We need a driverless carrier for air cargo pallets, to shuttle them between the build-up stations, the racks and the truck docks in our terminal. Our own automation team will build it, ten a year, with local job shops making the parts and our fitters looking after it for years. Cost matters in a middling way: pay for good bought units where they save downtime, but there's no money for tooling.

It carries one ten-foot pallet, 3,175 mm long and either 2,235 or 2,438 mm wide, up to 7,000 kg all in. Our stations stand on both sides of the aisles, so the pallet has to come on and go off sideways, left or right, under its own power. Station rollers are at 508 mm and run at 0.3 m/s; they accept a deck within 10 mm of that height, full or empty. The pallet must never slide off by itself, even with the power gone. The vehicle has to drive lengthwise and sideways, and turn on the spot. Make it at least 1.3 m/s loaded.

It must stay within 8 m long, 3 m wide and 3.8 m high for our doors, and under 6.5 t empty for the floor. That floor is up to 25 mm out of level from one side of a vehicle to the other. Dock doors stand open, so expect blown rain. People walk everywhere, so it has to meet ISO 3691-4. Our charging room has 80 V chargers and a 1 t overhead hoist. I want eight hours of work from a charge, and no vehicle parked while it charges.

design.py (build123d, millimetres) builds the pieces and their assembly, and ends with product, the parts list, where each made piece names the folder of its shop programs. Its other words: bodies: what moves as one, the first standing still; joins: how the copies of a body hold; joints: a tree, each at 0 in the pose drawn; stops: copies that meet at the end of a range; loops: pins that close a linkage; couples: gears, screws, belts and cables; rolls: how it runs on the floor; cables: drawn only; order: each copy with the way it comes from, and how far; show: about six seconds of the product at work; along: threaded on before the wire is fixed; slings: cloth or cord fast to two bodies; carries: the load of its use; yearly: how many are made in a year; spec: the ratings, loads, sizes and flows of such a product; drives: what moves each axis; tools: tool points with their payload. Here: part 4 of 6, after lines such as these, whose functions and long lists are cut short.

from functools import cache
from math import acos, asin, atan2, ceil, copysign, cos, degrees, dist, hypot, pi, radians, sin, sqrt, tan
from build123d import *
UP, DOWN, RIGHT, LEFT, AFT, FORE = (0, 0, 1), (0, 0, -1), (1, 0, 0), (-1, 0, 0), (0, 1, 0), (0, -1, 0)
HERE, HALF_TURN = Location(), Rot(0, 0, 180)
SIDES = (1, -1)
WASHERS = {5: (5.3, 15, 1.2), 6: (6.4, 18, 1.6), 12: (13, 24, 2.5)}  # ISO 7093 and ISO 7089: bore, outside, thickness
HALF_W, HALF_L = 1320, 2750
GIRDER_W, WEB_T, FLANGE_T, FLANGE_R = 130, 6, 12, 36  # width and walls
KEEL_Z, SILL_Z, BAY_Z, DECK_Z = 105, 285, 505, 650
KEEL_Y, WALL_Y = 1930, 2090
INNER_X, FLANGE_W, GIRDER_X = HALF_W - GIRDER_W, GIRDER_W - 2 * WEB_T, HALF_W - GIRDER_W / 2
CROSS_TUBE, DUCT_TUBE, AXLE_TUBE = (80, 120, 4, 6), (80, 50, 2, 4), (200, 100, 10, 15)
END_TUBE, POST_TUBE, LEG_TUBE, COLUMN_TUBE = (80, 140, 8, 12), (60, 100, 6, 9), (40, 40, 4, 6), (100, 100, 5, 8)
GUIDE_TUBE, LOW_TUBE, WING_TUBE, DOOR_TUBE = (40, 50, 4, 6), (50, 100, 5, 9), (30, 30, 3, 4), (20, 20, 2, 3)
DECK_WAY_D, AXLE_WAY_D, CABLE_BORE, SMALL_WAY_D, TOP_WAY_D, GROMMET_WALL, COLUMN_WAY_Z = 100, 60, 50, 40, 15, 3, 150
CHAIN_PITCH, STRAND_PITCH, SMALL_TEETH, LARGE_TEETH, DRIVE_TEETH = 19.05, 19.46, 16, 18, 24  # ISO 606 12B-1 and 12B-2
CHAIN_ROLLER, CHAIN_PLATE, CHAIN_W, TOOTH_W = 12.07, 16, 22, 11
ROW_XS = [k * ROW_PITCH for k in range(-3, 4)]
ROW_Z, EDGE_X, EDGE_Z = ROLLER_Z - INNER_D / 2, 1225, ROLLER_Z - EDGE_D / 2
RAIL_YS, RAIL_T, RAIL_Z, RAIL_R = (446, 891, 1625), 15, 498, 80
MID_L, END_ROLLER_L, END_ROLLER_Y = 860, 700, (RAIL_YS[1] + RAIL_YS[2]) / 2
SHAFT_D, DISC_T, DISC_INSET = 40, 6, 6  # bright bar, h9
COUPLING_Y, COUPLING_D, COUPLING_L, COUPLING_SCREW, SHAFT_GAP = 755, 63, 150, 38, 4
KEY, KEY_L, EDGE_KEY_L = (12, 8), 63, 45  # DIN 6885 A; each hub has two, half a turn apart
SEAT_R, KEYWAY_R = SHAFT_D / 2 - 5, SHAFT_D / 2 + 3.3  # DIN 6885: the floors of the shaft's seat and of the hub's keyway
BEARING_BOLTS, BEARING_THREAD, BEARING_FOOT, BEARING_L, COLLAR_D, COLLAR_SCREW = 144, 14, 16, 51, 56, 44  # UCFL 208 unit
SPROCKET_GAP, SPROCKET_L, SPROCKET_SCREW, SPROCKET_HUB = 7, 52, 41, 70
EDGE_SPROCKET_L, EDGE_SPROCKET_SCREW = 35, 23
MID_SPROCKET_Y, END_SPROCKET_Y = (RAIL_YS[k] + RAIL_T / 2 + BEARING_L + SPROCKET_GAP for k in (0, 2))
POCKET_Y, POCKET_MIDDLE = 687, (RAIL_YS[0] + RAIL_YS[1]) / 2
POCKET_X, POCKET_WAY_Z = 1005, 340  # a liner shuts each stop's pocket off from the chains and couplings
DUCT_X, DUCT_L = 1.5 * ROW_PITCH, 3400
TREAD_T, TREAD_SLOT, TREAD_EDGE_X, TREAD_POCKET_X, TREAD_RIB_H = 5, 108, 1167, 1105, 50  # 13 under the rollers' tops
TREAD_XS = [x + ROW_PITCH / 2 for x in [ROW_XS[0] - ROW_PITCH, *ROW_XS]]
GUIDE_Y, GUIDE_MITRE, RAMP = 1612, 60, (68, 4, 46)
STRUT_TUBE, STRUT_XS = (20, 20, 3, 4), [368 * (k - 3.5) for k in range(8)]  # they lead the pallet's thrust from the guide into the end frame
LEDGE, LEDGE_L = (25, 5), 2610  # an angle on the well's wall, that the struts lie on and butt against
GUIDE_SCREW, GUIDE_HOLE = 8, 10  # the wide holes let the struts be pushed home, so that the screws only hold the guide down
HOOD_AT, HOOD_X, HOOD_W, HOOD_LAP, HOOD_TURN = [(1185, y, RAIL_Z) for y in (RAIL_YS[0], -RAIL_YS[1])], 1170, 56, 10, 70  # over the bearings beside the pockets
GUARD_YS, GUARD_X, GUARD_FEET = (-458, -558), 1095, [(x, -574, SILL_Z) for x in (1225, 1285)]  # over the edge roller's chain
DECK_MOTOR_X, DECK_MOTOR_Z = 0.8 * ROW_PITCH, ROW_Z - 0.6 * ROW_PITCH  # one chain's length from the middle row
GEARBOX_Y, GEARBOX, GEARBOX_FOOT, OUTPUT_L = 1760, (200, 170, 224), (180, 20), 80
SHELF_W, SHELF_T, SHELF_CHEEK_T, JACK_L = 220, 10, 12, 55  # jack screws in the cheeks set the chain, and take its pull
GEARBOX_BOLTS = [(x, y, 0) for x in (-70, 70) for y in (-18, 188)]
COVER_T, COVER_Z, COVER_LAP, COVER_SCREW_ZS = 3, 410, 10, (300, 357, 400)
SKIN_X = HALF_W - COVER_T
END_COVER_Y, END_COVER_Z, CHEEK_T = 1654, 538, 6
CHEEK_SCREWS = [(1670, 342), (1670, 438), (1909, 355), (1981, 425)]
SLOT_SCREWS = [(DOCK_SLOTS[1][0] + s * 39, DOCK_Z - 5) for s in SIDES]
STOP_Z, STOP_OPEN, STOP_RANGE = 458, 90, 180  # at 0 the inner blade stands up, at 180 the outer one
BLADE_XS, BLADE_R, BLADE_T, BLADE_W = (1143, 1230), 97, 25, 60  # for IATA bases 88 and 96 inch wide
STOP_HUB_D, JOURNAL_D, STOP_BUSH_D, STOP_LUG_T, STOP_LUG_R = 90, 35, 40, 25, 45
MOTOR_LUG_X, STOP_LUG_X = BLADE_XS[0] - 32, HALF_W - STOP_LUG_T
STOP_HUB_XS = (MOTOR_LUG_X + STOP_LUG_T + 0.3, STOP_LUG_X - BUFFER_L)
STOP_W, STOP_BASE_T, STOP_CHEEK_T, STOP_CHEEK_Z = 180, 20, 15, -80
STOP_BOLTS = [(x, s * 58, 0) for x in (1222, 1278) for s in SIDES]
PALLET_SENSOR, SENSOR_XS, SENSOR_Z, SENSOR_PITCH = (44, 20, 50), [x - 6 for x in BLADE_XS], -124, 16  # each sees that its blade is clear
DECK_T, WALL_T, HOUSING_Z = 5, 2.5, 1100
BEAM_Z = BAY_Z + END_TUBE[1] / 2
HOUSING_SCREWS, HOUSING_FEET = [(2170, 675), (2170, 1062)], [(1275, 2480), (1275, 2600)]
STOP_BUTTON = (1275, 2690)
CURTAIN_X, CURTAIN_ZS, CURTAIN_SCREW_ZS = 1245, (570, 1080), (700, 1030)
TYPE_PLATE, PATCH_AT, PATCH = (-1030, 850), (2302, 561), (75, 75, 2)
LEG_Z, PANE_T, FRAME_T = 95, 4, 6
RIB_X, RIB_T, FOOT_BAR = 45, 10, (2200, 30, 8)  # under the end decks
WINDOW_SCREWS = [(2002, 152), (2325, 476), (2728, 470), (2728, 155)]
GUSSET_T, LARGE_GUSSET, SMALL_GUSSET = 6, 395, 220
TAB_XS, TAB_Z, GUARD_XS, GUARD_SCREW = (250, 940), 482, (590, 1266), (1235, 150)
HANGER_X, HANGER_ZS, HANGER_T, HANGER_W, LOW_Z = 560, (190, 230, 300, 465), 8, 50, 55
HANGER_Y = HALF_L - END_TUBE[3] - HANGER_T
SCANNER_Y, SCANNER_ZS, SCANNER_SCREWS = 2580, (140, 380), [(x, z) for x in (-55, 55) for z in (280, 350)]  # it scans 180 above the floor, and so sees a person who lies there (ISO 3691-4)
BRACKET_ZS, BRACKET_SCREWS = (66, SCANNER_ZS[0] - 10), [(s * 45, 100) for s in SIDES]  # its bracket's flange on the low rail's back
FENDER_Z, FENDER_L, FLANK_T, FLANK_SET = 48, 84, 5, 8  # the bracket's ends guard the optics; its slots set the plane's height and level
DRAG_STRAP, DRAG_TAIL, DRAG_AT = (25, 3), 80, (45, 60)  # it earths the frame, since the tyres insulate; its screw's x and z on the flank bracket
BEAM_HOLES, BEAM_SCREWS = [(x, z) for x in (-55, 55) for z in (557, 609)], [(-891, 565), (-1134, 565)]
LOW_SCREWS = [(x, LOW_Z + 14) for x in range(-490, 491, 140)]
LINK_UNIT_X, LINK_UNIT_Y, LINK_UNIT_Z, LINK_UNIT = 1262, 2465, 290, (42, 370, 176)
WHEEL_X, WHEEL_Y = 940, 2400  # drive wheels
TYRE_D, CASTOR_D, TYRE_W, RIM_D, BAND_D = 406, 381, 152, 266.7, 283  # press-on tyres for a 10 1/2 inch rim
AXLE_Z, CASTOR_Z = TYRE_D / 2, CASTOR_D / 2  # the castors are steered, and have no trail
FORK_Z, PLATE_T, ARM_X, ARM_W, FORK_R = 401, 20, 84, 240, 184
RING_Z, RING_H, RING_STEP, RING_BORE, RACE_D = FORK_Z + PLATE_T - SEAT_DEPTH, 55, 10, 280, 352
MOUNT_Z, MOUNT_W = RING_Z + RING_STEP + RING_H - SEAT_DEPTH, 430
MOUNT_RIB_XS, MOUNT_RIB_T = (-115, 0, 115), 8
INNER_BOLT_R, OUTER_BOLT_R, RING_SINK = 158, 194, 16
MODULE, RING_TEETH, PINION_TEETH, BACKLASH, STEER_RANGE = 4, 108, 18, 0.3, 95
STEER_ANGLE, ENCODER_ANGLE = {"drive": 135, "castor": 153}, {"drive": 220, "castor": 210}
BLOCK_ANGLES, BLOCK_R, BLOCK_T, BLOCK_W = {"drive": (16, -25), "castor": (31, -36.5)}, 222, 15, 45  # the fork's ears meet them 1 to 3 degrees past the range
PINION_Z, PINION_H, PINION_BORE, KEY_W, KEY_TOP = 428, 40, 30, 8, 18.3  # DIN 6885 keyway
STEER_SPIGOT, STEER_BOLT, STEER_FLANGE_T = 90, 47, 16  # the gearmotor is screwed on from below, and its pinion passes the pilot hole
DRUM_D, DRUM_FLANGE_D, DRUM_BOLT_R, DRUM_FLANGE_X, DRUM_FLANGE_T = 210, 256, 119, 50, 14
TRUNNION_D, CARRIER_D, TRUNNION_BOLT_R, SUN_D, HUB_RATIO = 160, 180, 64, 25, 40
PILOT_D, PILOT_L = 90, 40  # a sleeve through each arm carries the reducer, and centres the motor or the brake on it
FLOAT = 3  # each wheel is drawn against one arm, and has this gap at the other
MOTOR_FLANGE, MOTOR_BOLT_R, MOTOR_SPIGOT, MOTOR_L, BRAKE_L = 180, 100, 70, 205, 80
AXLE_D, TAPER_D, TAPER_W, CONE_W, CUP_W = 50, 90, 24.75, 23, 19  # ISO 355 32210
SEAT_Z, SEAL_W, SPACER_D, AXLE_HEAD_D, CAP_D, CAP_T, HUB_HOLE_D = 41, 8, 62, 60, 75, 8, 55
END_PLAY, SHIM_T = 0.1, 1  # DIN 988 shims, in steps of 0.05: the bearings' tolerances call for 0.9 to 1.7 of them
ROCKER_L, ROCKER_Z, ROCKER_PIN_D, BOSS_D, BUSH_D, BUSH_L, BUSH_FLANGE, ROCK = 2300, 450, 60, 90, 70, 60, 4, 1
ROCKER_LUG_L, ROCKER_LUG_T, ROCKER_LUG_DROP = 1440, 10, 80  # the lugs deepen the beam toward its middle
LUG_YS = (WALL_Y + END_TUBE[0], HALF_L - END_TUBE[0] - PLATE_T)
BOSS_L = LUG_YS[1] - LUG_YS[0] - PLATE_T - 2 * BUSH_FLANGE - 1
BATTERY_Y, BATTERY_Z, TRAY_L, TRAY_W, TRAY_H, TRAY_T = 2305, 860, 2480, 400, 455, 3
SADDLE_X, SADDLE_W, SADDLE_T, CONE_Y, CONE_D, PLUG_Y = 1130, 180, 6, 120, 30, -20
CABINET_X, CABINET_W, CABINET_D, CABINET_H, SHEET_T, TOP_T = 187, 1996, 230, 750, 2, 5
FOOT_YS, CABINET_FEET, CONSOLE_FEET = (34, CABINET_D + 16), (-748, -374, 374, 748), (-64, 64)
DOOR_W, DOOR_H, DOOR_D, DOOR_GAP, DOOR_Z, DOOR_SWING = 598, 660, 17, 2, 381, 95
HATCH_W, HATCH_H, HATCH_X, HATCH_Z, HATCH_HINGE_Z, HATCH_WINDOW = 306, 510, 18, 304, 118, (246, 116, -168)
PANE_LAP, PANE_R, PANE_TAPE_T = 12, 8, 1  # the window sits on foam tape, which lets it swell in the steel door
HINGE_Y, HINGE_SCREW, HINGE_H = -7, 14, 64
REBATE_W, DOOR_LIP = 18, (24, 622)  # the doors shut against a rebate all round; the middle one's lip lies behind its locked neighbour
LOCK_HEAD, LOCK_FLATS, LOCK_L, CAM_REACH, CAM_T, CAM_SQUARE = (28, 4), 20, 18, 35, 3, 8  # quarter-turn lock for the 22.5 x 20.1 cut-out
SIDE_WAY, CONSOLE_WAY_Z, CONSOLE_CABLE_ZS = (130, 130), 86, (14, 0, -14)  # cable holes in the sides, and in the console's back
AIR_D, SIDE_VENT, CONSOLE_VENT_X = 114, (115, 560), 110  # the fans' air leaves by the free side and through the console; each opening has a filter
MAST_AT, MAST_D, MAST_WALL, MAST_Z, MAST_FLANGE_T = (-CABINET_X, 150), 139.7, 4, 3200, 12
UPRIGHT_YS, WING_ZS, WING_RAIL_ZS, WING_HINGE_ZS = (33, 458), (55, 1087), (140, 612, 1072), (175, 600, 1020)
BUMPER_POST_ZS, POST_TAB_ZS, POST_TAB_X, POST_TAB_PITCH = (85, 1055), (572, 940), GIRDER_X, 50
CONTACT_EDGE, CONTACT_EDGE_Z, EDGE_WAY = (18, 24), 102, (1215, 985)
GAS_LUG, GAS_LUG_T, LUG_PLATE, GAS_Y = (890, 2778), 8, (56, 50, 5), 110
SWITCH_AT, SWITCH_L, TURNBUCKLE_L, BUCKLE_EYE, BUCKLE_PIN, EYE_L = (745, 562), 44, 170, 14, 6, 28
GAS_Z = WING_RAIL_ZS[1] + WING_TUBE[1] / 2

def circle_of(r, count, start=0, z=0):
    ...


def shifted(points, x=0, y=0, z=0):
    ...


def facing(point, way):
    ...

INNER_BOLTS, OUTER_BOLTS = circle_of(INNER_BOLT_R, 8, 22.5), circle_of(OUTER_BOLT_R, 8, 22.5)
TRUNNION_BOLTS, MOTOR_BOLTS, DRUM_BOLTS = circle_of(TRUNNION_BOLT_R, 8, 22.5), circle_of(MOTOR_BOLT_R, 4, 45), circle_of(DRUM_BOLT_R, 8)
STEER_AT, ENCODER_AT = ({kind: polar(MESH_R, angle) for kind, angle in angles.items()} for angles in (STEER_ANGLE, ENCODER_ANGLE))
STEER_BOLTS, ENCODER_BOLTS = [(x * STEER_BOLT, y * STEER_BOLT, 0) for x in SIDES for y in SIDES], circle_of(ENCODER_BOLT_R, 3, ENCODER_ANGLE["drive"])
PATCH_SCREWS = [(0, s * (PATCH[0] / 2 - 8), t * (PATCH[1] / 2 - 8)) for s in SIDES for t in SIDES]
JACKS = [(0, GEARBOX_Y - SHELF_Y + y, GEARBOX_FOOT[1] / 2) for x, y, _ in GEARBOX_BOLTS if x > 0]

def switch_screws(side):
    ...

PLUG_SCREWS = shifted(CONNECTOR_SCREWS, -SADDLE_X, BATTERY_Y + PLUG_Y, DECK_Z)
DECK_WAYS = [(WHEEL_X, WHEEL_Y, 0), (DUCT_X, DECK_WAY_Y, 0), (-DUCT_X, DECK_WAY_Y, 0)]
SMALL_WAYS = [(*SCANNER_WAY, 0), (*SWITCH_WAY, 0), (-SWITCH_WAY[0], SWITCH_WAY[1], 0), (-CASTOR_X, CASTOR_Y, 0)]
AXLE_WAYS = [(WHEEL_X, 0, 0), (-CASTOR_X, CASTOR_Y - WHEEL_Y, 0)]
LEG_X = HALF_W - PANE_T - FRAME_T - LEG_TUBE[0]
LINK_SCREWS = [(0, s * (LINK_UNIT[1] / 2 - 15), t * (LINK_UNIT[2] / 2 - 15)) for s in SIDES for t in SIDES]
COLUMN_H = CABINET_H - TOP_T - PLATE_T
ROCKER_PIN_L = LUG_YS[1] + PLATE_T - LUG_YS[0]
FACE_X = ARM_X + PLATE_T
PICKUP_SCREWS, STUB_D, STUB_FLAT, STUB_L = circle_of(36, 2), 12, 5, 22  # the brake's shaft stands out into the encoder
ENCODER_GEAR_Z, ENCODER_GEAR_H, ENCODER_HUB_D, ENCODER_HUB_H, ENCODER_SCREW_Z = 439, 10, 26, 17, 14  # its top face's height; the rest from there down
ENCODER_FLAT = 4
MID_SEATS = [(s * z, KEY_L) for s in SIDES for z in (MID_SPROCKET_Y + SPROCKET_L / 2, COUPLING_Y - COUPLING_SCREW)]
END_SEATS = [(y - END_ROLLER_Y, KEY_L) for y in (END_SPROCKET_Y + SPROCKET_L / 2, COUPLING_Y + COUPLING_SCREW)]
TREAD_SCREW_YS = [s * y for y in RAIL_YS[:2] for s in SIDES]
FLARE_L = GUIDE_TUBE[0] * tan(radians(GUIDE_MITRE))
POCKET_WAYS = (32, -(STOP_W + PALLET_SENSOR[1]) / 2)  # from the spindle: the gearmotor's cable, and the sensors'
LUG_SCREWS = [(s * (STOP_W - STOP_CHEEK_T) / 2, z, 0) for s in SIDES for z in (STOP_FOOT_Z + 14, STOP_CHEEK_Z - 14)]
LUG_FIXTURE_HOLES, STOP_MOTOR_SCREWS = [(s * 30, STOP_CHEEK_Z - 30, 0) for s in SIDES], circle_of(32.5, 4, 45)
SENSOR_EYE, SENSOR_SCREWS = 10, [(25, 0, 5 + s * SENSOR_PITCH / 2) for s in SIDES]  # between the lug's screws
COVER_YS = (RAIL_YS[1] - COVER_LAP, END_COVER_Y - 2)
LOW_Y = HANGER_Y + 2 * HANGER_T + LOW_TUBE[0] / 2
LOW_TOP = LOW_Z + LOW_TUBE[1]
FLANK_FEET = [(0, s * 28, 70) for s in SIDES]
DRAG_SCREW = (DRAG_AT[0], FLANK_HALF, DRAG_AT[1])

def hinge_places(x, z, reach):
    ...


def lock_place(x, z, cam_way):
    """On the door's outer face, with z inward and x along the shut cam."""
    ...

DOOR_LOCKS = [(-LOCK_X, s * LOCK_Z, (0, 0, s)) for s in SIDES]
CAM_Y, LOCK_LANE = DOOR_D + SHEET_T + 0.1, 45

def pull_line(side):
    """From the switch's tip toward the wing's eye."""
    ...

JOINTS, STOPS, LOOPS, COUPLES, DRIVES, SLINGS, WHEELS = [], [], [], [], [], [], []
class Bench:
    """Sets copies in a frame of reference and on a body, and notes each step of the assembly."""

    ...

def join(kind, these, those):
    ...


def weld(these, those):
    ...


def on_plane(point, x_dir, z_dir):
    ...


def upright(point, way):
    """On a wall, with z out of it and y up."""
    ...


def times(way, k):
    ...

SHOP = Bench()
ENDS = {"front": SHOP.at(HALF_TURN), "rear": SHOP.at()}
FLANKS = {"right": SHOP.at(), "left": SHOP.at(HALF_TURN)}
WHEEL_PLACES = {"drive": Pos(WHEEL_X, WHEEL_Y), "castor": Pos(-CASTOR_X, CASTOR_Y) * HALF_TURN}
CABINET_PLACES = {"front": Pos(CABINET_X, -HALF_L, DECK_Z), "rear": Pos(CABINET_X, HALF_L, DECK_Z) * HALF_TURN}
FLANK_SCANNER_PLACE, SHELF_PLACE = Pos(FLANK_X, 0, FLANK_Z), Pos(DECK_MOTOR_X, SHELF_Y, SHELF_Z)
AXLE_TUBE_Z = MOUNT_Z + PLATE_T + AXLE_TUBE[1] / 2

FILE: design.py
def weld_girder(flank, name):
    bench = flank.aside(name + " girder")
    inner = bench.put("Girder web", Pos(INNER_X))
    keel = bench.put("Keel flange", Pos(GIRDER_X), RIGHT)
    chord = bench.aside(name + " sill", Pos(GIRDER_X))
    sill = chord.put("Sill flange")
    weld(sill, chord.put("Sill doubler", Pos(0, 0, SILL_Z - FLANGE_T), DOWN))
    bench.fit(chord, RIGHT)
    risers = bench.put("Girder riser", [turn * Pos(s * GIRDER_X, WALL_Y, BAY_Z) for s, turn in zip(SIDES, (HERE, HALF_TURN))], RIGHT)
    caps = bench.put("Girder cap", [Pos(GIRDER_X, s * HALF_L - FLANGE_T * (s > 0), BAY_Z) for s in SIDES], RIGHT)
    tops = bench.put("Girder top", [turn * Pos(s * GIRDER_X, WALL_Y, DECK_Z) for s, turn in zip(SIDES, (HERE, HALF_TURN))], RIGHT)
    outer = bench.put("Outer girder web", Pos(HALF_W - WEB_T), RIGHT)
    weld([inner, outer], [keel, sill, *risers, *caps, *tops])
    weld(keel, bench.put("Keel strap", Pos(GIRDER_X, 0, KEEL_Z), DOWN, 50))
    flank.fit(bench, RIGHT)
    return {"inner": inner, "outer": outer, "keel": keel, "sill": sill, "tops": tops}


def mount_plates(bench, beam):
    for kind, place in WHEEL_PLACES.items():
        plate = bench.put("Mount plate", Pos(place.position) * Pos(0, 0, MOUNT_Z), DOWN, 60)
        weld(plate, [beam, *bench.put("Steering block", [place * Rot(0, 0, angle) * Pos(BLOCK_R, 0, MOUNT_Z) for angle in BLOCK_ANGLES[kind]], DOWN, 60)])
        middle, turns = Pos(place.position.X, WHEEL_Y, MOUNT_Z + PLATE_T), (HERE, HALF_TURN) if kind == "drive" else (HERE,)
        weld([plate, beam], bench.put(f"{kind.title()} rib", [middle * turn * Pos(x, AXLE_TUBE[0] / 2) for turn in turns for x in MOUNT_RIB_XS]))


def weld_end(end, name, girders):
    """girders: the one at this end's +x first."""
    inner_webs = [g["inner"] for g in girders]
    inner = end.put("Front inner beam" if name == "front" else "Inner beam", Pos(0, WALL_Y + END_TUBE[0] / 2, BEAM_Z))
    outer = end.put("End beam", Pos(0, HALF_L - END_TUBE[0] / 2, BEAM_Z))
    weld([inner, outer], inner_webs)
    if name == "front":
        bearer = end.put("Axle bearer", Pos(0, WHEEL_Y, AXLE_TUBE_Z))
        weld(bearer, inner_webs)
        mount_plates(end, bearer)
        ribs = end.put("Column rib", [Pos(s * RIB_X, HALF_L - END_TUBE[0], DECK_Z - DECK_T) for s in SIDES])
        weld(ribs, [bearer, outer])
    else:
        for beam, y in zip((inner, outer), LUG_YS):
            weld(beam, end.put("Chassis lug", on_plane((0, y + PLATE_T, ROCKER_Z), RIGHT, FORE)))
    floor = end.aside(f"{name} deck")
    deck = floor.put(f"{name.title()} deck", Pos(0, WALL_Y, DECK_Z))
    weld(deck, floor.put("Foot bar", Pos(0, HALF_L - FOOT_YS[1], DECK_Z - DECK_T) * (HALF_TURN if name == "front" else HERE), DOWN))
    end.fit(floor)
    weld(deck, [inner, outer, *inner_webs])
    if name == "front":
        weld(deck, ribs)
    else:
        weld(deck, end.put("Rocker stop", [Pos(s * (ROCKER_L / 2 - 10), WHEEL_Y, DECK_Z - DECK_T) for s in SIDES], DOWN, 700))
    weld(deck, end.put("Battery saddle", [Pos(s * SADDLE_X, BATTERY_Y, DECK_Z) for s in SIDES]))
    posts = end.put("Corner post", [Pos(s * (SKIN_X - POST_TUBE[0] / 2), WALL_Y + POST_TUBE[1] / 2, DECK_Z) for s in SIDES])
    wall = end.put("Well wall", Pos(0, WALL_Y, DECK_Z), FORE)
    weld(wall, [inner, *posts, end.put("Cover ledge", Pos(0, WALL_Y - WALL_T, END_COVER_Z - COVER_T - LEDGE[0]) * HALF_TURN, FORE)])
    for s, girder, post in zip(SIDES, girders, posts):
        weld(post, girder["tops"][s < 0])
        leg = end.put("Corner leg", Pos(s * (LEG_X + LEG_TUBE[0] / 2), HALF_L - LEG_TUBE[1] / 2, LEG_Z), AFT)
        weld(leg, girder["keel"])
        sill = end.put("Bay sill", Pos(s * (LEG_X + LEG_TUBE[0] / 2), HALF_L - LEG_TUBE[1], LEG_Z + LEG_TUBE[1] / 2), DOWN, 60)
        frame = end.put("Window frame", Pos(s * (HALF_W - PANE_T - FRAME_T / 2), HALF_L, BAY_Z), (s, 0, 0))
        weld(frame, [girder["outer"], leg, sill])
        weld(leg, sill)
        weld(leg, end.put("Large gusset" if s > 0 else "Small gusset", Pos(s * LEG_X, HALF_L - PANE_T - GUSSET_T / 2, LEG_Z) * Rot(0, 0, 90 - 90 * s), AFT))
        weld([girder["outer"], girder["sill"]], end.put("Cheek frame", Pos(s * (SKIN_X - CHEEK_T / 2), END_COVER_Y, SILL_Z)))
    weld(outer, end.put("Rail hanger", [Pos(s * HANGER_X, HANGER_Y, BAY_Z) for s in SIDES], AFT))
    weld(outer, end.put("Guard tab", [Pos(s * x, HALF_L, TAB_Z) for x in TAB_XS for s in SIDES], AFT))
    for s in SIDES:
        plate = end.put("Lug plate", Pos(s * GAS_LUG[0], HALF_L, WING_RAIL_ZS[1]), AFT)
        weld(plate, [outer, end.put("Spring lug", Pos(s * GAS_LUG[0], GAS_LUG[1], GAS_Z), AFT)])
    if name == "front":
        weld(girders[0]["keel"], end.put("Link plate", Pos(LINK_UNIT_X, LINK_UNIT_Y, LINK_UNIT_Z), LEFT, 30))
        mast = SHOP.at(CABINET_PLACES[name] * Pos(*MAST_AT))
        column = mast.put("Mast column")
        weld(column, [deck, mast.put("Column cap", Pos(0, 0, COLUMN_H))])
    return wall


def weld_chassis():
    girders = [weld_girder(flank, name) for name, flank in FLANKS.items()]
    rail_ys = [s * y for y in RAIL_YS for s in SIDES]
    members = SHOP.put("Cross member", [Pos(0, y, SILL_Z - CROSS_TUBE[1] / 2) for y in rail_ys])
    weld(members, [g["inner"] for g in girders])
    weld(members, SHOP.put("Cable duct", [Pos(s * DUCT_X, 0, SILL_Z + DUCT_TUBE[1] / 2) for s in SIDES]))
    rails = [SHOP.put("End rail" if abs(y) == RAIL_YS[2] else "Roller rail", Pos(0, y, SILL_Z)) for y in rail_ys]
    for member, rail in zip(members, rails):
        weld(rail, [member, *[g["sill"] for g in girders]])
    for k, flank in enumerate(FLANKS.values()):
        weld(members[:2], flank.put("Flank bracket", FLANK_SCANNER_PLACE, DOWN))
        for piece, s, first in (("Pocket liner", 1, k), ("Chain pocket liner", -1, 1 - k)):
            weld([*members[first:4:2], *rails[first:4:2]], flank.put(piece, Pos(POCKET_X, s * POCKET_MIDDLE, SILL_Z)))
    shelf = SHOP.put("Motor shelf", SHELF_PLACE, AFT, 100)
    weld(members[-2], shelf)
    weld([members[-2], shelf], SHOP.put("Shelf cheek", [SHELF_PLACE * Pos(s * (SHELF_W + SHELF_CHEEK_T) / 2) for s in SIDES], AFT, 400))
    weld_end(ENDS["front"], "front", girders[::-1])
    return weld_end(ENDS["rear"], "rear", girders)


def fit_rocker():
    """The rear wheels' beam tilts to follow an uneven floor, so that all four wheels bear."""
    end = ENDS["rear"]
    bench = end.aside("rocker", body="rocker")
    beam = bench.put("Rocker beam", Pos(0, WHEEL_Y, AXLE_TUBE_Z))
    mount_plates(bench, beam)
    lugs = bench.put("Rocker lug", [on_plane((0, WHEEL_Y + y, ROCKER_Z), RIGHT, FORE) for y in (-AXLE_TUBE[0] / 2, AXLE_TUBE[0] / 2 + ROCKER_LUG_T)], DOWN)
    start = (sum(LUG_YS) + PLATE_T - BOSS_L) / 2
    boss = bench.put("Rocker boss", on_plane((0, start, ROCKER_Z), DOWN, AFT), AFT, 500)
    weld(lugs, [beam, boss])
    bench.put("Grease nipple", facing((0, start + BOSS_L / 2, ROCKER_Z - BOSS_D / 2), DOWN), DOWN, 20)
    for y, way in ((start, FORE), (start + BOSS_L, AFT)):
        join("press", boss, bench.put("Rocker bush", facing((0, y, ROCKER_Z), way), way, 80))
    end.fit(bench, DOWN)
    end.put("Rocker pin", facing((0, LUG_YS[0], ROCKER_Z), FORE), FORE, ROCKER_PIN_L + 5, then=[(0, 0, -110), (0, 40, 0), (0, 0, -400)])
    face = LUG_YS[1] + PLATE_T
    end.put("Axle cap", facing((0, face, ROCKER_Z), AFT), AFT, 50)
    end.screws("ISO4017", 16, 30, [(0, face + CAP_T, ROCKER_Z)], AFT)
    end.joint("rocker", "hinge", "chassis", (0, WHEEL_Y, ROCKER_Z), AFT, range=[-ROCK, ROCK], holds_by="load")
    STOPS.extend({"joint": "rocker", "at": -s * ROCK, "between": [beam, f"Rocker stop-{k}"]} for k, s in enumerate(SIDES, 1))


def fit_grommets():
    for end, carrier in zip(ENDS.values(), ("chassis", "rocker")):
        for s in SIDES:
            way = (0, 0, s)
            end.at(body=carrier).put("Axle grommet", [facing(p, way) for p in shifted(AXLE_WAYS, 0, WHEEL_Y, AXLE_TUBE_Z + s * AXLE_TUBE[1] / 2)], way, 20, then=[(0, 0, 300 * s)])
        end.put("Deck grommet", [Pos(p) for p in shifted(DECK_WAYS, z=DECK_Z)])
        for piece, p in zip(("Floor seal", "Twin floor seal" if end is ENDS["front"] else "Floor seal", "Floor seal", "Small grommet"), shifted(SMALL_WAYS, z=DECK_Z)):
            end.put(piece, Pos(p))
    for flank in FLANKS.values():
        flank.put("Pocket grommet", [facing((POCKET_X, s * POCKET_Y + y, POCKET_WAY_Z), RIGHT) for s in SIDES for y in POCKET_WAYS], RIGHT, 50)
    SHOP.at(CABINET_PLACES["front"] * Pos(*MAST_AT)).put("Small grommet", facing((COLUMN_TUBE[0] / 2, 0, COLUMN_WAY_Z), RIGHT), RIGHT)


def line_holes(shell, width, inner):
    """inner: the side where cabinet and console meet; there the lips of their grommets lie on each other."""
    for piece, at, s in (("Side grommet", SIDE_WAY, inner), ("Air grommet", SIDE_VENT, inner), ("Side seal", SIDE_WAY, -inner)):
        shell.put(piece, upright((s * width / 2, *at), (s, 0, 0)), (s, 0, 0))


def fit_filter(bench, point, way, sheet):
    louvre, _ = bench.at(upright(point, way)).unit([("Vent louvre",), ("Filter mat",)], UP, 8, [(0, 800, 0)])
    join("snap", louvre, sheet)


def weld_nuts(bench, sheet, size, points, way):
    weld(sheet, bench.put(f"Weld nut M{size}", [facing(p, way) for p in points], way))


def mesh_turn(angle):
    """Turns a pinion at that angle into mesh with the ring, whose first tooth is on +x."""
    return Rot(0, 0, angle + 180 + 180 / PINION_TEETH + angle * RING_TEETH / PINION_TEETH)


def fit_tyre(hub, kind, rim):
    band, cushion = hub.unit([(f"{kind} tyre band", Pos(0, 0, -TYRE_W / 2)), (f"{kind} tyre",)], DOWN)
    join("press", rim, band)
    return cushion


def fit_steering(foot, kind, steer, plate_name, arms):
    """The slewing ring and the fork that turns on it, with its gearmotor and encoder. arms: piece and place."""
    pinion_body, encoder_body = f"{steer} pinion", f"{steer} encoder"
    toothed, _ = foot.unit([("Steering ring outer", Pos(0, 0, RING_Z + RING_STEP)), ("Steering ring inner", Pos(0, 0, RING_Z), steer)], DOWN, 100)
    foot.screws("ISO4762", 16, 55, shifted(OUTER_BOLTS, z=RING_Z + RING_STEP + RING_SINK), DOWN)
    fork = foot.aside(f"{steer} fork", body=steer)
    plate = fork.put(plate_name, Pos(0, 0, FORK_Z))
    arms = [fork.put(*arm, DOWN) for arm in arms]
    weld(plate, arms)
    pickup, turn = fork.at(Pos(*ENCODER_AT[kind], FORK_Z)), mesh_turn(ENCODER_ANGLE[kind]) * Rot(0, 0, -8 * 360 / PINION_TEETH)
    pickup.unit([("Steering encoder",), ("Encoder shaft", turn, encoder_body)], DOWN, 100)
    pickup.screws("ISO7380", 4, 30, shifted(ENCODER_BOLTS, z=PLATE_T), UP)
    shaft = pickup.at(turn * Pos(0, 0, ENCODER_GEAR_Z - FORK_Z) * Rot(180, 0, 0), encoder_body)
    encoder_gear = shaft.put("Encoder gear", way=DOWN, travel=60)
    shaft.screws("ISO4026", 4, 8, [(ENCODER_FLAT + 8, 0, ENCODER_SCREW_Z)], RIGHT)
    foot.fit(fork, DOWN, 120)
    fork = foot.at(body=steer)
    fork.screws("ISO4762", 16, 45, shifted(INNER_BOLTS, z=FORK_Z), DOWN)
    gearmotor, turn = fork.aside(f"{steer} gearmotor", Pos(*STEER_AT[kind], FORK_Z)), mesh_turn(STEER_ANGLE[kind])
    steer_motor = gearmotor.unit([("Steering gearmotor",), ("Steering output", turn, pinion_body)])
    shaft = gearmotor.at(turn * Pos(0, 0, PINION_Z - FORK_Z), pinion_body)
    pinion = shaft.put("Steering pinion", travel=60)
    shaft.put("Pinion washer", Pos(0, 0, PINION_H), travel=30)
    shaft.screws("ISO7380", 8, 16, [(0, 0, PINION_H + 3)], UP)
    fork.fit(gearmotor, DOWN, 80, [(-200, 0, 0)])
    fork.screws("ISO4762", 8, 30, shifted(STEER_BOLTS, *STEER_AT[kind], FORK_Z - STEER_FLANGE_T), DOWN)

    foot.joint(steer, "hinge", foot.body, (0, 0, RING_Z + RING_H / 2), UP, range=[-STEER_RANGE, STEER_RANGE])
    for body, at, copy in ((pinion_body, STEER_AT[kind], pinion), (encoder_body, ENCODER_AT[kind], encoder_gear)):
        foot.joint(body, "hinge", steer, (*at, FORK_Z), UP)
        COUPLES.append({"follows": body, "drive": steer, "ratio": RING_TEETH / PINION_TEETH, "between": [copy, toothed]})
    DRIVES.append({"joint": steer, "by": steer_motor, "rated": 1000, "peak": 2000, "speed": 30, "brake": True})  # a laden tyre scrubs at 810 N m
    return fork, arms


def fit_drive_unit(end, name, carrier):
    steer, wheel, spin = (f"{name} {part}" for part in ("steering", "wheel", "rotor"))
    hubs = {s: on_plane((0, 0, AXLE_Z), (0, s, 0), (s, 0, 0)) for s in SIDES}
    fork, arms = fit_steering(end.at(WHEEL_PLACES["drive"], carrier), "drive", steer, "Fork plate",
                              [("Fork arm", hubs[-1] * Pos(0, 0, ARM_X)), ("Brake arm", hubs[1] * Pos(0, 0, ARM_X))])
    hub = fork.aside(f"{name} hub", hubs[1], wheel)
    drum, _, _, sun = hub.unit([("Reducer drum",), ("Reducer trunnion", Rot(180, 0, 0) * Pos(0, 0, ARM_X), steer), ("Floating trunnion", Pos(0, 0, ARM_X), steer),
                                ("Sun shaft", HERE, spin)])
    rim = hub.put("Wheel rim", way=DOWN)
    hub.screws("ISO4762", 10, 30, shifted(DRUM_BOLTS, z=DRUM_FLANGE_X + DRUM_FLANGE_T), UP)
    tread_copy = fit_tyre(hub, "Drive", rim)
    fork.fit(hub, RIGHT, FLOAT / 2, [(0, 0, -400)])
    for s, parts in ((-1, ("Traction stator", "Traction rotor")), (1, ("Brake body", "Brake disc"))):
        face = fork.at(hubs[s] * Pos(0, 0, FACE_X))
        below = [(0, -400, 0)]
        join("press", arms[s > 0], face.put("Pilot sleeve", travel=PILOT_L + 5, then=below))
        if s < 0:
            face.screws("ISO10642", 12, 40, TRUNNION_BOLTS, UP, below)
        case, turning = face.unit([(parts[0],), (parts[1], HERE, spin)], UP, 55, below)
        for x, y, z in shifted(MOTOR_BOLTS, z=15):
            face.screws("ISO4762", 12, 35, [(x, y, z)], UP, [(0, 0, MOTOR_L if s < 0 else BRAKE_L - 10), *below])
        if s < 0:
            DRIVES.append({"joint": wheel, "by": [case, turning], "rated": 510, "peak": 770, "speed": 432, "brake": True})
    face.at(Pos(0, 0, BRAKE_L)).unit([("Wheel encoder",), ("Encoder rotor", HERE, spin)], UP, STUB_L + 3, below)
    face.screws("ISO4762", 4, 12, shifted(PICKUP_SCREWS, z=BRAKE_L + 4), UP)

    for body in (wheel, spin):
        fork.joint(body, "hinge", steer, (0, 0, AXLE_Z), LEFT if name == "front" else RIGHT)
    COUPLES.append({"follows": spin, "drive": wheel, "ratio": -HUB_RATIO, "between": [sun, drum], "unit": True})
    WHEELS.append([wheel, tread_copy])


def fit_castor(end, name, carrier):
    swivel, wheel = f"{name} castor", f"{name} castor wheel"
    middle = on_plane((0, 0, CASTOR_Z), AFT, RIGHT)
    fork, _ = fit_steering(end.at(WHEEL_PLACES["castor"], carrier), "castor", swivel, "Castor plate",
                           [("Castor arm", middle * Pos(0, 0, ARM_X)), ("Floating arm", middle * Pos(0, 0, -FACE_X - FLOAT))])
    hub = fork.aside(f"{name} castor hub", middle, wheel)
    body = hub.put("Castor hub")
    tread_copy = fit_tyre(hub, "Castor", body)
    hub.at(body=swivel).put("Bearing sleeve", facing((0, 0, -SHIM_T / 2), DOWN))
    hub.at(body=swivel).put("Bearing shims", Pos(0, 0, -SHIM_T / 2))
    hub.at(body=swivel).put("Bearing sleeve", Pos(0, 0, SHIM_T / 2))
    for s in SIDES:
        side = hub.at(Rot(90 - 90 * s, 0, 0) * Pos(0, 0, SEAT_Z))
        cup, _ = side.unit([("Bearing cup",), ("Bearing cone", Pos(0, 0, END_PLAY / 2), swivel)], UP, 60)
        join("press", body, [cup, side.put("Hub seal", Pos(0, 0, TAPER_W + 1), travel=30)])
        side.at(body=swivel).put("Axle spacer", Pos(0, 0, TAPER_W + END_PLAY / 2), travel=30)
    fork.fit(hub, LEFT, FLOAT / 2, [(0, 0, -400)])
    axle = fork.at(middle)
    axle.put("Castor axle", facing((0, 0, -ARM_X), DOWN), DOWN, 220)
    axle.put("Axle cap", Pos(0, 0, FACE_X), UP, 20)
    axle.screws("ISO4017", 16, 30, [(0, 0, FACE_X + CAP_T)], UP)
    fork.joint(wheel, "hinge", swivel, (0, 0, CASTOR_Z), RIGHT if name == "front" else LEFT)
    WHEELS.append([wheel, tread_copy])


def fit_stop(flank, name, y):
    """A pallet's blow slides the spindle against its buffer, and goes through the outer lug into the girder; none of it reaches the gearmotor."""
    bench = flank.aside(name, Pos(0, y, STOP_Z))
    station = lambda x: on_plane((x, 0, 0), AFT, RIGHT)
    base = bench.put("Stop base", Pos(GIRDER_X, 0, SILL_Z - STOP_Z))
    lug = bench.put("Stop lug", station(STOP_LUG_X))
    weld(base, lug)
    weld([base, lug], bench.put("Stop cheek", [Pos(GIRDER_X, s * (STOP_W - STOP_CHEEK_T) / 2) for s in SIDES]))
    join("press", lug, bench.put("Stop bush", station(STOP_LUG_X), RIGHT, 40))
    for x in SENSOR_XS:
        seat = bench.at(Pos(x, -STOP_W / 2, SENSOR_Z))
        seat.put("Blade switch", Pos(0, STOP_CHEEK_T))
        seat.put("Pallet sensor", way=FORE, travel=40)
        seat.screws("ISO4762", 6, 45, shifted(SENSOR_SCREWS, y=-PALLET_SENSOR[1]), FORE)
    spindle = bench.aside(name + " spindle", body=name)
    hub = spindle.put("Stop hub", station(MOTOR_LUG_X))
    for x, turn, way in zip(BLADE_XS, (HERE, HALF_TURN), (UP, DOWN)):
        weld(hub, spindle.put("Stop blade", station(x) * turn, way))
    spindle.put("Stop buffer", station(STOP_HUB_XS[1]), RIGHT, 70)
    bench.fit(spindle, LEFT)
    drive = bench.aside(name + " drive", station(MOTOR_LUG_X))
    join("press", drive.put("Motor lug"), drive.put("Stop bush", travel=40))
    gearmotor = drive.unit([("Stop gearmotor",), ("Stop output", HERE, name)], DOWN, 40)
    drive.screws("ISO10642", 6, 35, shifted(STOP_MOTOR_SCREWS, z=STOP_LUG_T), UP)
    bench.fit(drive, LEFT, 100)
    bench.at(station(MOTOR_LUG_X)).screws("ISO4762", 8, 40, LUG_SCREWS, DOWN)
    flank.fit(bench)
    flank.screws("ISO4762", 16, 50, shifted(STOP_BOLTS, 0, y, SILL_Z + STOP_BASE_T), UP)
    bench.joint(name, "hinge", "chassis", (BLADE_XS[0], 0, 0), RIGHT, range=[0, STOP_RANGE])
    DRIVES.append({"joint": name, "by": gearmotor, "rated": 30, "peak": 45, "speed": 45, "brake": True})  # its worm locks itself, and so serves as the brake


SPROCKETS = {}


def along(y, s=1):
    """On a roller's axis at y, with z pointing to s * y."""
    return on_plane((0, y, 0), RIGHT, (0, s, 0))


def fit_keys(hub, z, length=KEY_L):
    """hub: a bench with z along the shaft."""
    for s in SIDES:
        hub.put(f"Key 12x8x{length}", on_plane((s * SEAT_R, 0, z), UP, (s, 0, 0)), (s, 0, 0), 20)


def lock_hub(hub, *zs):
    """The set screws only keep a hub in its place along the shaft."""
    hub.screws("ISO4026", 8, 12, [(0, SHAFT_D / 2 + 12, z) for z in zs], AFT)


def fit_sprocket(hub, piece, way=UP, edge=False):
    fit_keys(hub, *((EDGE_SPROCKET_L / 2, EDGE_KEY_L) if edge else (SPROCKET_L / 2, KEY_L)))
    wheel = hub.put(piece, way=way, travel=260)
    lock_hub(hub, EDGE_SPROCKET_SCREW if edge else SPROCKET_SCREW)
    return wheel


def build_roller(row, side, edge, sprockets):
    """side: -1, 0 or 1 for the front, middle or rear length. sprockets: their pieces, by end. Gives the group and the bearings' places."""
    middle, length = side * END_ROLLER_Y, END_ROLLER_L if side else MID_L
    kind = "End" if side else "Middle"
    bench = row.aside(f"{row.body} roller {side + 2}", along(middle, side or next(iter(sprockets))))
    shaft = bench.put(f"{kind} edge shaft" if edge else f"{kind} shaft")
    tube = bench.put(f"{kind} edge tube" if edge else f"{kind} tube", Pos(0, 0, -length / 2), UP, 1200)
    for s in SIDES:
        weld([shaft, tube], bench.put("Edge disc" if edge else "Roller disc", Rot(90 - 90 * s, 0, 0) * Pos(0, 0, length / 2 - DISC_INSET - DISC_T), (0, 0, s), 200))
    if edge:
        join("glue", tube, bench.put(f"{kind} lagging", Pos(0, 0, -length / 2), UP, 1200))  # cold-bonded to the bare tube
    faces = {s: (RAIL_YS[2] - END_ROLLER_Y if side else RAIL_YS[0]) + RAIL_T / 2 for s in SIDES}
    seats = [Rot(90 - 90 * s, 0, 0) * Pos(0, 0, z) for s, z in faces.items()]
    for seat in seats:
        bench.at(seat).unit([("Bearing housing", HERE, "chassis"), ("Bearing insert",)], UP, 320)
        bench.at(seat).screws("ISO4026", 8, 8, [(0, COLLAR_D / 2 - 0.01, COLLAR_SCREW)], AFT)  # one of the collar's two
    for s, piece in sprockets.items():
        y = s * (END_SPROCKET_Y if side else MID_SPROCKET_Y)
        SPROCKETS[row.body, y] = fit_sprocket(bench.at(bench.frame.inverse() * row.frame * along(y, s)), piece, edge=edge)
    if not edge:
        for z, _ in END_SEATS[1:] if side else MID_SEATS[1::2]:
            fit_keys(bench, z)
    return bench, [bench.frame * seat for seat in seats]


def bolt_bearings(seats):
    for seat in seats:
        SHOP.at(seat).screws("ISO4017", BEARING_THREAD, 30, circle_of(BEARING_BOLTS / 2, 2, z=BEARING_FOOT), UP, [tuple((seat.inverse() * Pos(seat.position + Vector(0, 0, 300))).position)])


def fit_chain(piece, start, end, y, follows, drive):
    """start and end are the sprockets' axes, as x and z; the smaller one comes first."""
    plane = y + copysign(TOOTH_W + STRAND_PITCH * (piece != "Edge chain"), y) / 2
    copy = SHOP.put(piece, on_plane((start[0], plane, start[1]), (end[0] - start[0], 0, end[1] - start[1]), AFT), in_place="opened")
    COUPLES.append({"follows": follows, "drive": drive, "between": [SPROCKETS[follows, y], SPROCKETS[drive, y]], "belt": copy})

def fit_deck():
    rows = [f"row {k + 1}" for k in range(len(ROW_XS))]
    motor = SHOP.at(Pos(DECK_MOTOR_X, 0, DECK_MOTOR_Z))
    drive = motor.aside("deck drive", body="deck motor")
    gearmotor = drive.unit([("Deck gearmotor", Pos(0, GEARBOX_Y, 0), "chassis"), ("Deck output", along(END_SPROCKET_Y))])
    SPROCKETS["deck motor", END_SPROCKET_Y] = fit_sprocket(drive.at(along(END_SPROCKET_Y)), "Drive sprocket", DOWN)
    SHOP.fit(drive)
    feet = shifted(GEARBOX_BOLTS, y=GEARBOX_Y, z=-GEARBOX[2] / 2)
    motor.screws("ISO4762", 12, 50, shifted(feet, z=GEARBOX_FOOT[1]), UP)
    for piece, below in (("Washer M12", SHELF_T), ("Lock nut M12", SHELF_T + WASHERS[12][2])):
        motor.put(piece, [facing(p, DOWN) for p in shifted(feet, z=-below)], DOWN, 25)
    shelf = SHOP.at(SHELF_PLACE)
    for s in SIDES:
        out = (s, 0, 0)
        shelf.put("Nut M12", [facing(p, out) for p in shifted(JACKS, s * (SHELF_W / 2 + SHELF_CHEEK_T))], out, 25)
        shelf.screws("ISO4017", 12, JACK_L, shifted(JACKS, s * (GEARBOX_FOOT[0] / 2 + JACK_L)), out)
    motor.joint("deck motor", "hinge", "chassis", (0, GEARBOX_Y, 0), AFT)
    DRIVES.append({"joint": rows[3], "by": gearmotor, "rated": 520, "peak": 980, "speed": 216, "brake": True})
    for k, (body, x) in enumerate(zip(rows, ROW_XS)):
        row = SHOP.aside(body, Pos(x, 0, ROW_Z), body)
        roller, seats = build_roller(row, 0, False, {s: "Small sprocket" if (k, s) in ((0, 1), (6, -1)) else "Row sprocket" for s in SIDES})
        row.fit(roller)
        for s in SIDES:
            coupling = row.at(along(s * COUPLING_Y, s))
            coupling.put("Coupling sleeve", travel=80)
            roller, more = build_roller(row, s, False, {s: "Small sprocket"} if k in (0, 6) else {s: "Drive sprocket"} if (k, s) == (3, 1) else {})
            row.fit(roller, (0, s, 0), 80)
            lock_hub(coupling, COUPLING_SCREW, -COUPLING_SCREW)
            seats += more
        SHOP.fit(row)
        bolt_bearings(seats)
        row.joint(body, "hinge", "chassis", (0, 0, 0), AFT)
    for s, name, k in ((1, "right", 6), (-1, "left", 0)):
        for side, place in ((-1, "front"), (0, "middle"), (1, "rear")):
            body, end = f"{name} {place} edge", side or -s
            row = SHOP.at(Pos(s * EDGE_X, 0, EDGE_Z), body)
            roller, seats = build_roller(row, side, True, {end: "Large sprocket"})
            SHOP.fit(roller)
            bolt_bearings(seats)
            row.joint(body, "hinge", "chassis", (0, side * END_ROLLER_Y, 0), AFT)
            fit_chain("Edge chain", (ROW_XS[k], ROW_Z), (s * EDGE_X, EDGE_Z), end * (END_SPROCKET_Y if side else MID_SPROCKET_Y), body, rows[k])
    for k in range(6):
        pair = (rows[k], rows[k + 1]) if k < 3 else (rows[k + 1], rows[k])
        fit_chain("Row chain", (ROW_XS[k], ROW_Z), (ROW_XS[k + 1], ROW_Z), MID_SPROCKET_Y * (1 if k % 2 else -1), *pair)
    fit_chain("Drive chain", (DECK_MOTOR_X, DECK_MOTOR_Z), (0, ROW_Z), END_SPROCKET_Y, "deck motor", rows[3])


def fit_tread(bench, name, piece, x):
    panel = bench.aside(name, Pos(x, 0, RAIL_Z))
    plate = panel.put(piece)
    weld(plate, [panel.put("Middle tread rib", way=DOWN), *panel.put("End tread rib", [Pos(0, s * END_ROLLER_Y) for s in SIDES], DOWN)])
    bench.fit(panel)


def fit_covers():
    for k, x in enumerate(TREAD_XS[1:-1], 1):
        fit_tread(SHOP, f"tread {k}", "Inner tread", x)
    for name, flank in FLANKS.items():
        guard = flank.aside(f"{name} chain guard", Pos(HALF_W, GUARD_YS[1], SILL_Z))
        weld(guard.put("Guard side"), guard.put("Guard hood", Pos(0, SHEET_T), AFT))
        flank.fit(guard, RIGHT, 400)
        flank.screws("ISO4762", 6, 12, shifted(GUARD_FEET, z=SHEET_T), UP)
        fit_tread(flank, f"{name} tread", "Outer tread", TREAD_XS[-1])
        flank.put("Bearing hood", [Pos(p) for p in HOOD_AT])
        flank.screws("ISO7380", 6, 12, shifted(HOOD_AT, z=SHEET_T), UP)
    SHOP.screws("ISO10642", 6, 16, [(x, y, RAIL_Z + TREAD_T) for x in TREAD_XS for y in TREAD_SCREW_YS], UP)
    for flank in FLANKS.values():
        for piece, y, rails in (("Middle cover", 0, (-RAIL_YS[0], RAIL_YS[0])), ("Slotted cover", sum(COVER_YS) / 2, RAIL_YS[1:]),
                                ("Holed cover", -sum(COVER_YS) / 2, [-y for y in RAIL_YS[1:]])):
            flank.put(piece, Pos(SKIN_X, y, SILL_Z), RIGHT)
            flank.screws("ISO7380", 6, 12, [(HALF_W, y, z) for y in rails for z in COVER_SCREW_ZS], RIGHT)
        flank.screws("ISO7380", 4, 8, [(HALF_W, y, z) for y, z in SLOT_SCREWS], RIGHT)
    for name, end in ENDS.items():
        w, h = GUIDE_TUBE[:2]
        middle, past_wall = RAIL_Z + TREAD_T + h / 2, [(0, -100, 0), (0, 0, 500)]
        guide = end.aside(f"{name} guide", Pos(0, GUIDE_Y + w / 2, middle))
        tube = guide.put("Pallet guide")
        weld(tube, guide.put("Guide ramp", [Pos(s * (HALF_W - FLARE_L / 2)) * Rot(0, 0, s * (90 - GUIDE_MITRE)) * Pos(s * 2) for s in SIDES], FORE))
        weld(tube, guide.put("Guide strut", [Pos(x, w / 2, END_COVER_Z - COVER_T - STRUT_TUBE[1] / 2 - middle) for x in STRUT_XS], AFT))
        end.fit(guide, travel=280, then=past_wall)
        end.screws("ISO4762", GUIDE_SCREW, 20, [(x, RAIL_YS[2], RAIL_Z + TREAD_T + GUIDE_TUBE[2]) for x in TREAD_XS], UP, [(0, 0, h)])
        end.put("Well end cover", Pos(0, END_COVER_Y, END_COVER_Z), travel=280, then=past_wall)
        for s in SIDES:
            end.screws("ISO7380", 6, 10, [(s * HALF_W, y, z) for y, z in CHEEK_SCREWS], (s, 0, 0))
            end.put("Light curtain", Pos(s * CURTAIN_X, WALL_Y - WALL_T, DECK_Z), FORE)
            end.screws("ISO4762", 5, 20, [(s * CURTAIN_X, WALL_Y - WALL_T - 8, z) for z in CURTAIN_SCREW_ZS], FORE)
            end.put("Lock nut M5", [facing((s * CURTAIN_X, WALL_Y, z), AFT) for z in CURTAIN_SCREW_ZS], AFT, 15)


def screw_pane(bench, points, way):
    bench.put("Washer M6", [facing(p, way) for p in points], way, 20)
    bench.screws("ISO7380", 6, 12, shifted(points, *times(way, WASHERS[6][2])), way)


def fit_end_skin(end, name):
    if name == "front":
        end.put("Link unit", Pos(LINK_UNIT_X, LINK_UNIT_Y, LINK_UNIT_Z), RIGHT)
        end.screws("ISO7380", 6, 12, shifted(LINK_SCREWS, LINK_UNIT_X + 5, LINK_UNIT_Y, LINK_UNIT_Z), RIGHT)
    end.put("Locating cone", [Pos(s * SADDLE_X, BATTERY_Y + CONE_Y, BATTERY_Z) for s in SIDES])
    end.screws("ISO4017", 10, 20, [(s * SADDLE_X, BATTERY_Y + CONE_Y, BATTERY_Z - SADDLE_T) for s in SIDES], DOWN)
    end.put("Battery plug", Pos(-SADDLE_X, BATTERY_Y + PLUG_Y, DECK_Z))
    end.screws("ISO4762", 5, 12, shifted(PLUG_SCREWS, z=6), UP)
    for s in SIDES:
        out = (s, 0, 0)
        patch = end.at(Pos(s * HALF_W, *PATCH_AT) * Rot(0, 0, 90 - 90 * s))
        patch.put("Girder patch", way=RIGHT)
        patch.screws("ISO7380", 4, 8, shifted(PATCH_SCREWS, PATCH[2]), RIGHT)
        end.put("Window pane", Pos(s * (HALF_W - PANE_T / 2), HALF_L, BAY_Z), out)
        screw_pane(end, [(s * HALF_W, y, z) for y, z in WINDOW_SCREWS], out)
        corner = end.aside(f"{name} housing {1 + (s < 0)}")
        housing = corner.put("Right housing" if s > 0 else "Left housing", Pos(s * HALF_W, HALF_L, DECK_Z), out)
        weld_nuts(corner, housing, 6, [(s * POST_TAB_X, HALF_L - COVER_T, POST_TAB_ZS[1] + t * POST_TAB_PITCH / 2) for t in SIDES], FORE)
        corner.put("Wire grommet", facing((s * EDGE_WAY[0], HALF_L, EDGE_WAY[1]), AFT), AFT)
        end.fit(corner, out)
        end.screws("ISO7380", 6, 10, [(s * HALF_W, y, z) for y, z in HOUSING_SCREWS], out)
        end.screws("ISO4017", 6, 12, [(s * x, y, DECK_Z + COVER_T) for x, y in HOUSING_FEET], UP, [(0, 0, 230), (-s * 200, 0, 0), (0, 0, 400)])
        button = end.at(Pos(s * STOP_BUTTON[0], STOP_BUTTON[1], HOUSING_Z))
        button.put("Stop button", travel=80)
        button.put("Bezel nut", facing((0, 0, -COVER_T), DOWN), DOWN, 70)
        end.put("Side guard", Pos(s * TAB_XS[1], HALF_L - PANE_T / 2, TAB_Z) * Rot(0, 0, 90 - 90 * s), DOWN, 420)
        screw_pane(end, [(s * GUARD_SCREW[0], HALF_L, GUARD_SCREW[1])], AFT)
    end.put("Middle guard", Pos(0, HALF_L - PANE_T / 2, TAB_Z), DOWN, 100)
    tabs = [(s * x, HALF_L + PANE_T, TAB_Z) for x in TAB_XS for s in SIDES]
    end.screws("ISO7380", 6, 20, tabs, AFT)
    for piece, behind in (("Washer M6", 2 * PANE_T), ("Lock nut M6", 2 * PANE_T + WASHERS[6][2])):
        end.put(piece, [facing(p, FORE) for p in shifted(tabs, y=-behind)], FORE, 14)
    low = end.aside(f"{name} low rail")
    rail = low.put("Low rail", Pos(0, LOW_Y, LOW_Z + LOW_TUBE[1] / 2))
    weld(rail, low.put("Rail slide", [Pos(s * HANGER_X, HANGER_Y + HANGER_T, LOW_Z) for s in SIDES], FORE))
    low.screws("ISO7380", 4, 8, [(x, LOW_Y + LOW_TUBE[0] / 2, z) for x, z in LOW_SCREWS], AFT)
    low.put("Scanner bracket", Pos(0, LOW_Y, LOW_TOP), FORE)
    low.screws("ISO4762", 6, 12, [(x, LOW_Y - LOW_TUBE[0] / 2 - CHEEK_T, z) for x, z in BRACKET_SCREWS], FORE)
    low.put("Safety scanner", Pos(0, SCANNER_Y, SCANNER_ZS[0]))
    low.screws("ISO4762", 6, 16, [(x, SCANNER_Y - CHEEK_T, z) for x, z in SCANNER_SCREWS], FORE)
    end.fit(low, DOWN, 450)
    end.screws("ISO4017", 8, 16, [(s * HANGER_X, HANGER_Y + 2 * HANGER_T, z) for s in SIDES for z in HANGER_ZS], AFT)
    end.screws("ISO7380", 6, 10, [(x, HALF_L, z) for x, z in BEAM_SCREWS], AFT)
    for s in SIDES:
        join("linked", *end.unit([("Wire switch", Pos(s * SWITCH_AT[0], HALF_L, SWITCH_AT[1])), ("Turnbuckle", pull_line(s))], AFT))
        end.screws("ISO4762", 5, 12, shifted(switch_screws(s), y=4), AFT)


def fit_flank_scanner(flank):
    seat = flank.at(FLANK_SCANNER_PLACE)
    seat.put("Flank scanner")
    seat.put("Washer M5", [facing(p, LEFT) for p in shifted(FLANK_FEET, -FLANK_T)], LEFT, 20)
    seat.screws("ISO4762", 5, 12, shifted(FLANK_FEET, -FLANK_T - WASHERS[5][2]), LEFT)
    eyelet = seat.at(Pos(DRAG_SCREW))
    eyelet.put("Antistatic strap", way=AFT, travel=50)
    eyelet.put("Washer M5", facing((0, DRAG_STRAP[1], 0), AFT), AFT, 20)
    eyelet.screws("ISO4762", 5, 10, [(0, DRAG_STRAP[1] + WASHERS[5][2], 0)], AFT)


def hang_door(bench, name, piece, x, z, w, hand, hinge_z, locks, way_in, rebate_copy, window=False, behind=None):
    """way_in: the points by which a lock's cam is brought in behind the door. behind: the locked door that shuts over this one's lip."""
    leaf = bench.aside(name, Pos(x, 0, z) * Rot(0, 90 - 90 * hand, 0), name)
    sheet, axis = leaf.put(piece), (w + DOOR_GAP) / 2
    weld_nuts(leaf, sheet, 5, shifted(hinge_places(axis - HINGE_SCREW, 0, hinge_z), y=SHEET_T), AFT)
    if window:
        tape = leaf.put("Window tape", Pos(0, SHEET_T, -HATCH_WINDOW[2]), AFT, 40)
        join("glue", sheet, tape)
        join("glue", tape, leaf.put("Console window", Pos(0, SHEET_T + PANE_TAPE_T, -HATCH_WINDOW[2]), AFT, 40))
    if behind:
        weld(sheet, leaf.put("Door lip", Pos(3 - (w + DOOR_LIP[0]) / 2, DOOR_D), AFT, 40))
    join("glue", sheet, leaf.put("Hatch gasket" if window else "Door gasket", Pos(0, SHEET_T), AFT, 40))
    seats = {f"{name} lock {k}": lock_place(*lock) for k, lock in enumerate(locks, 1)}
    for cam, seat in seats.items():
        leaf.at(seat).unit([("Lock body",), ("Lock insert", HERE, cam)], DOWN, 40)
        leaf.at(seat).put("Panel nut", Pos(0, 0, SHEET_T) * Rot(0, 0, 30), travel=30)
    for p in hinge_places(axis, 0, hinge_z):
        leaf.unit([("Hinge frame leaf", Pos(p), "chassis"), ("Hinge door leaf", Pos(p))], FORE, 30)
    leaf.screws("ISO7380", 5, 12, shifted(hinge_places(axis - HINGE_SCREW, 0, hinge_z), y=-4), FORE)
    bench.fit(leaf, FORE, 100)
    hung = Bench(leaf.frame, name, bench.steps)
    hung.at(body="chassis").screws("ISO7380", 5, 12, shifted(hinge_places(axis + HINGE_SCREW, 0, hinge_z), y=-4), FORE)
    for cam, seat in seats.items():
        lock = hung.at(seat, cam)
        stops = [Vector(0, 0, LOCK_LANE), *[(lock.frame.inverse() * bench.frame * Pos(p)).position for p in way_in]]
        moves = [tuple(b - a) for a, b in zip(stops, stops[1:])]
        lock.put("Lock cam", Pos(0, 0, CAM_Y), UP, LOCK_LANE - CAM_Y, then=moves)
        lock.screws("ISO4017", 6, 12, [(0, 0, CAM_Y + CAM_T)], UP, moves)
        lock.joint(cam, "hinge", name, (0, 0, 0), UP, range=[0, 90])
    after = {f"{behind or name} lock {k + 1}": 90 for k in range(len(DOOR_LOCKS if behind else locks))} | ({behind: DOOR_SWING} if behind else {})
    leaf.joint(name, "hinge", "chassis", (axis, HINGE_Y, 0), UP, range=[0, DOOR_SWING], after=after)
    STOPS.append({"joint": name, "at": 0, "between": [sheet, rebate_copy]})


def by_entry(x, z):
    return [(x, LOCK_LANE, z), (x, CABINET_D + 25, z), (x, CABINET_D + 25, CABINET_H + 100)]


def frame_doors(shell, front, kind, z, h):
    """A rail above and below the opening, and the rebate between them, which it gives."""
    edge = h / 2 + DOOR_GAP + 1
    rails = shell.put(f"{kind} rail", [Pos(0, SHEET_T + DOOR_TUBE[0] / 2, z + s * (edge + DOOR_TUBE[1] / 2)) for s in SIDES], AFT, 50)
    frame = shell.put(f"{kind} rebate", Pos(0, DOOR_D, z), AFT, 50)
    weld(rails, [front, frame])
    return frame
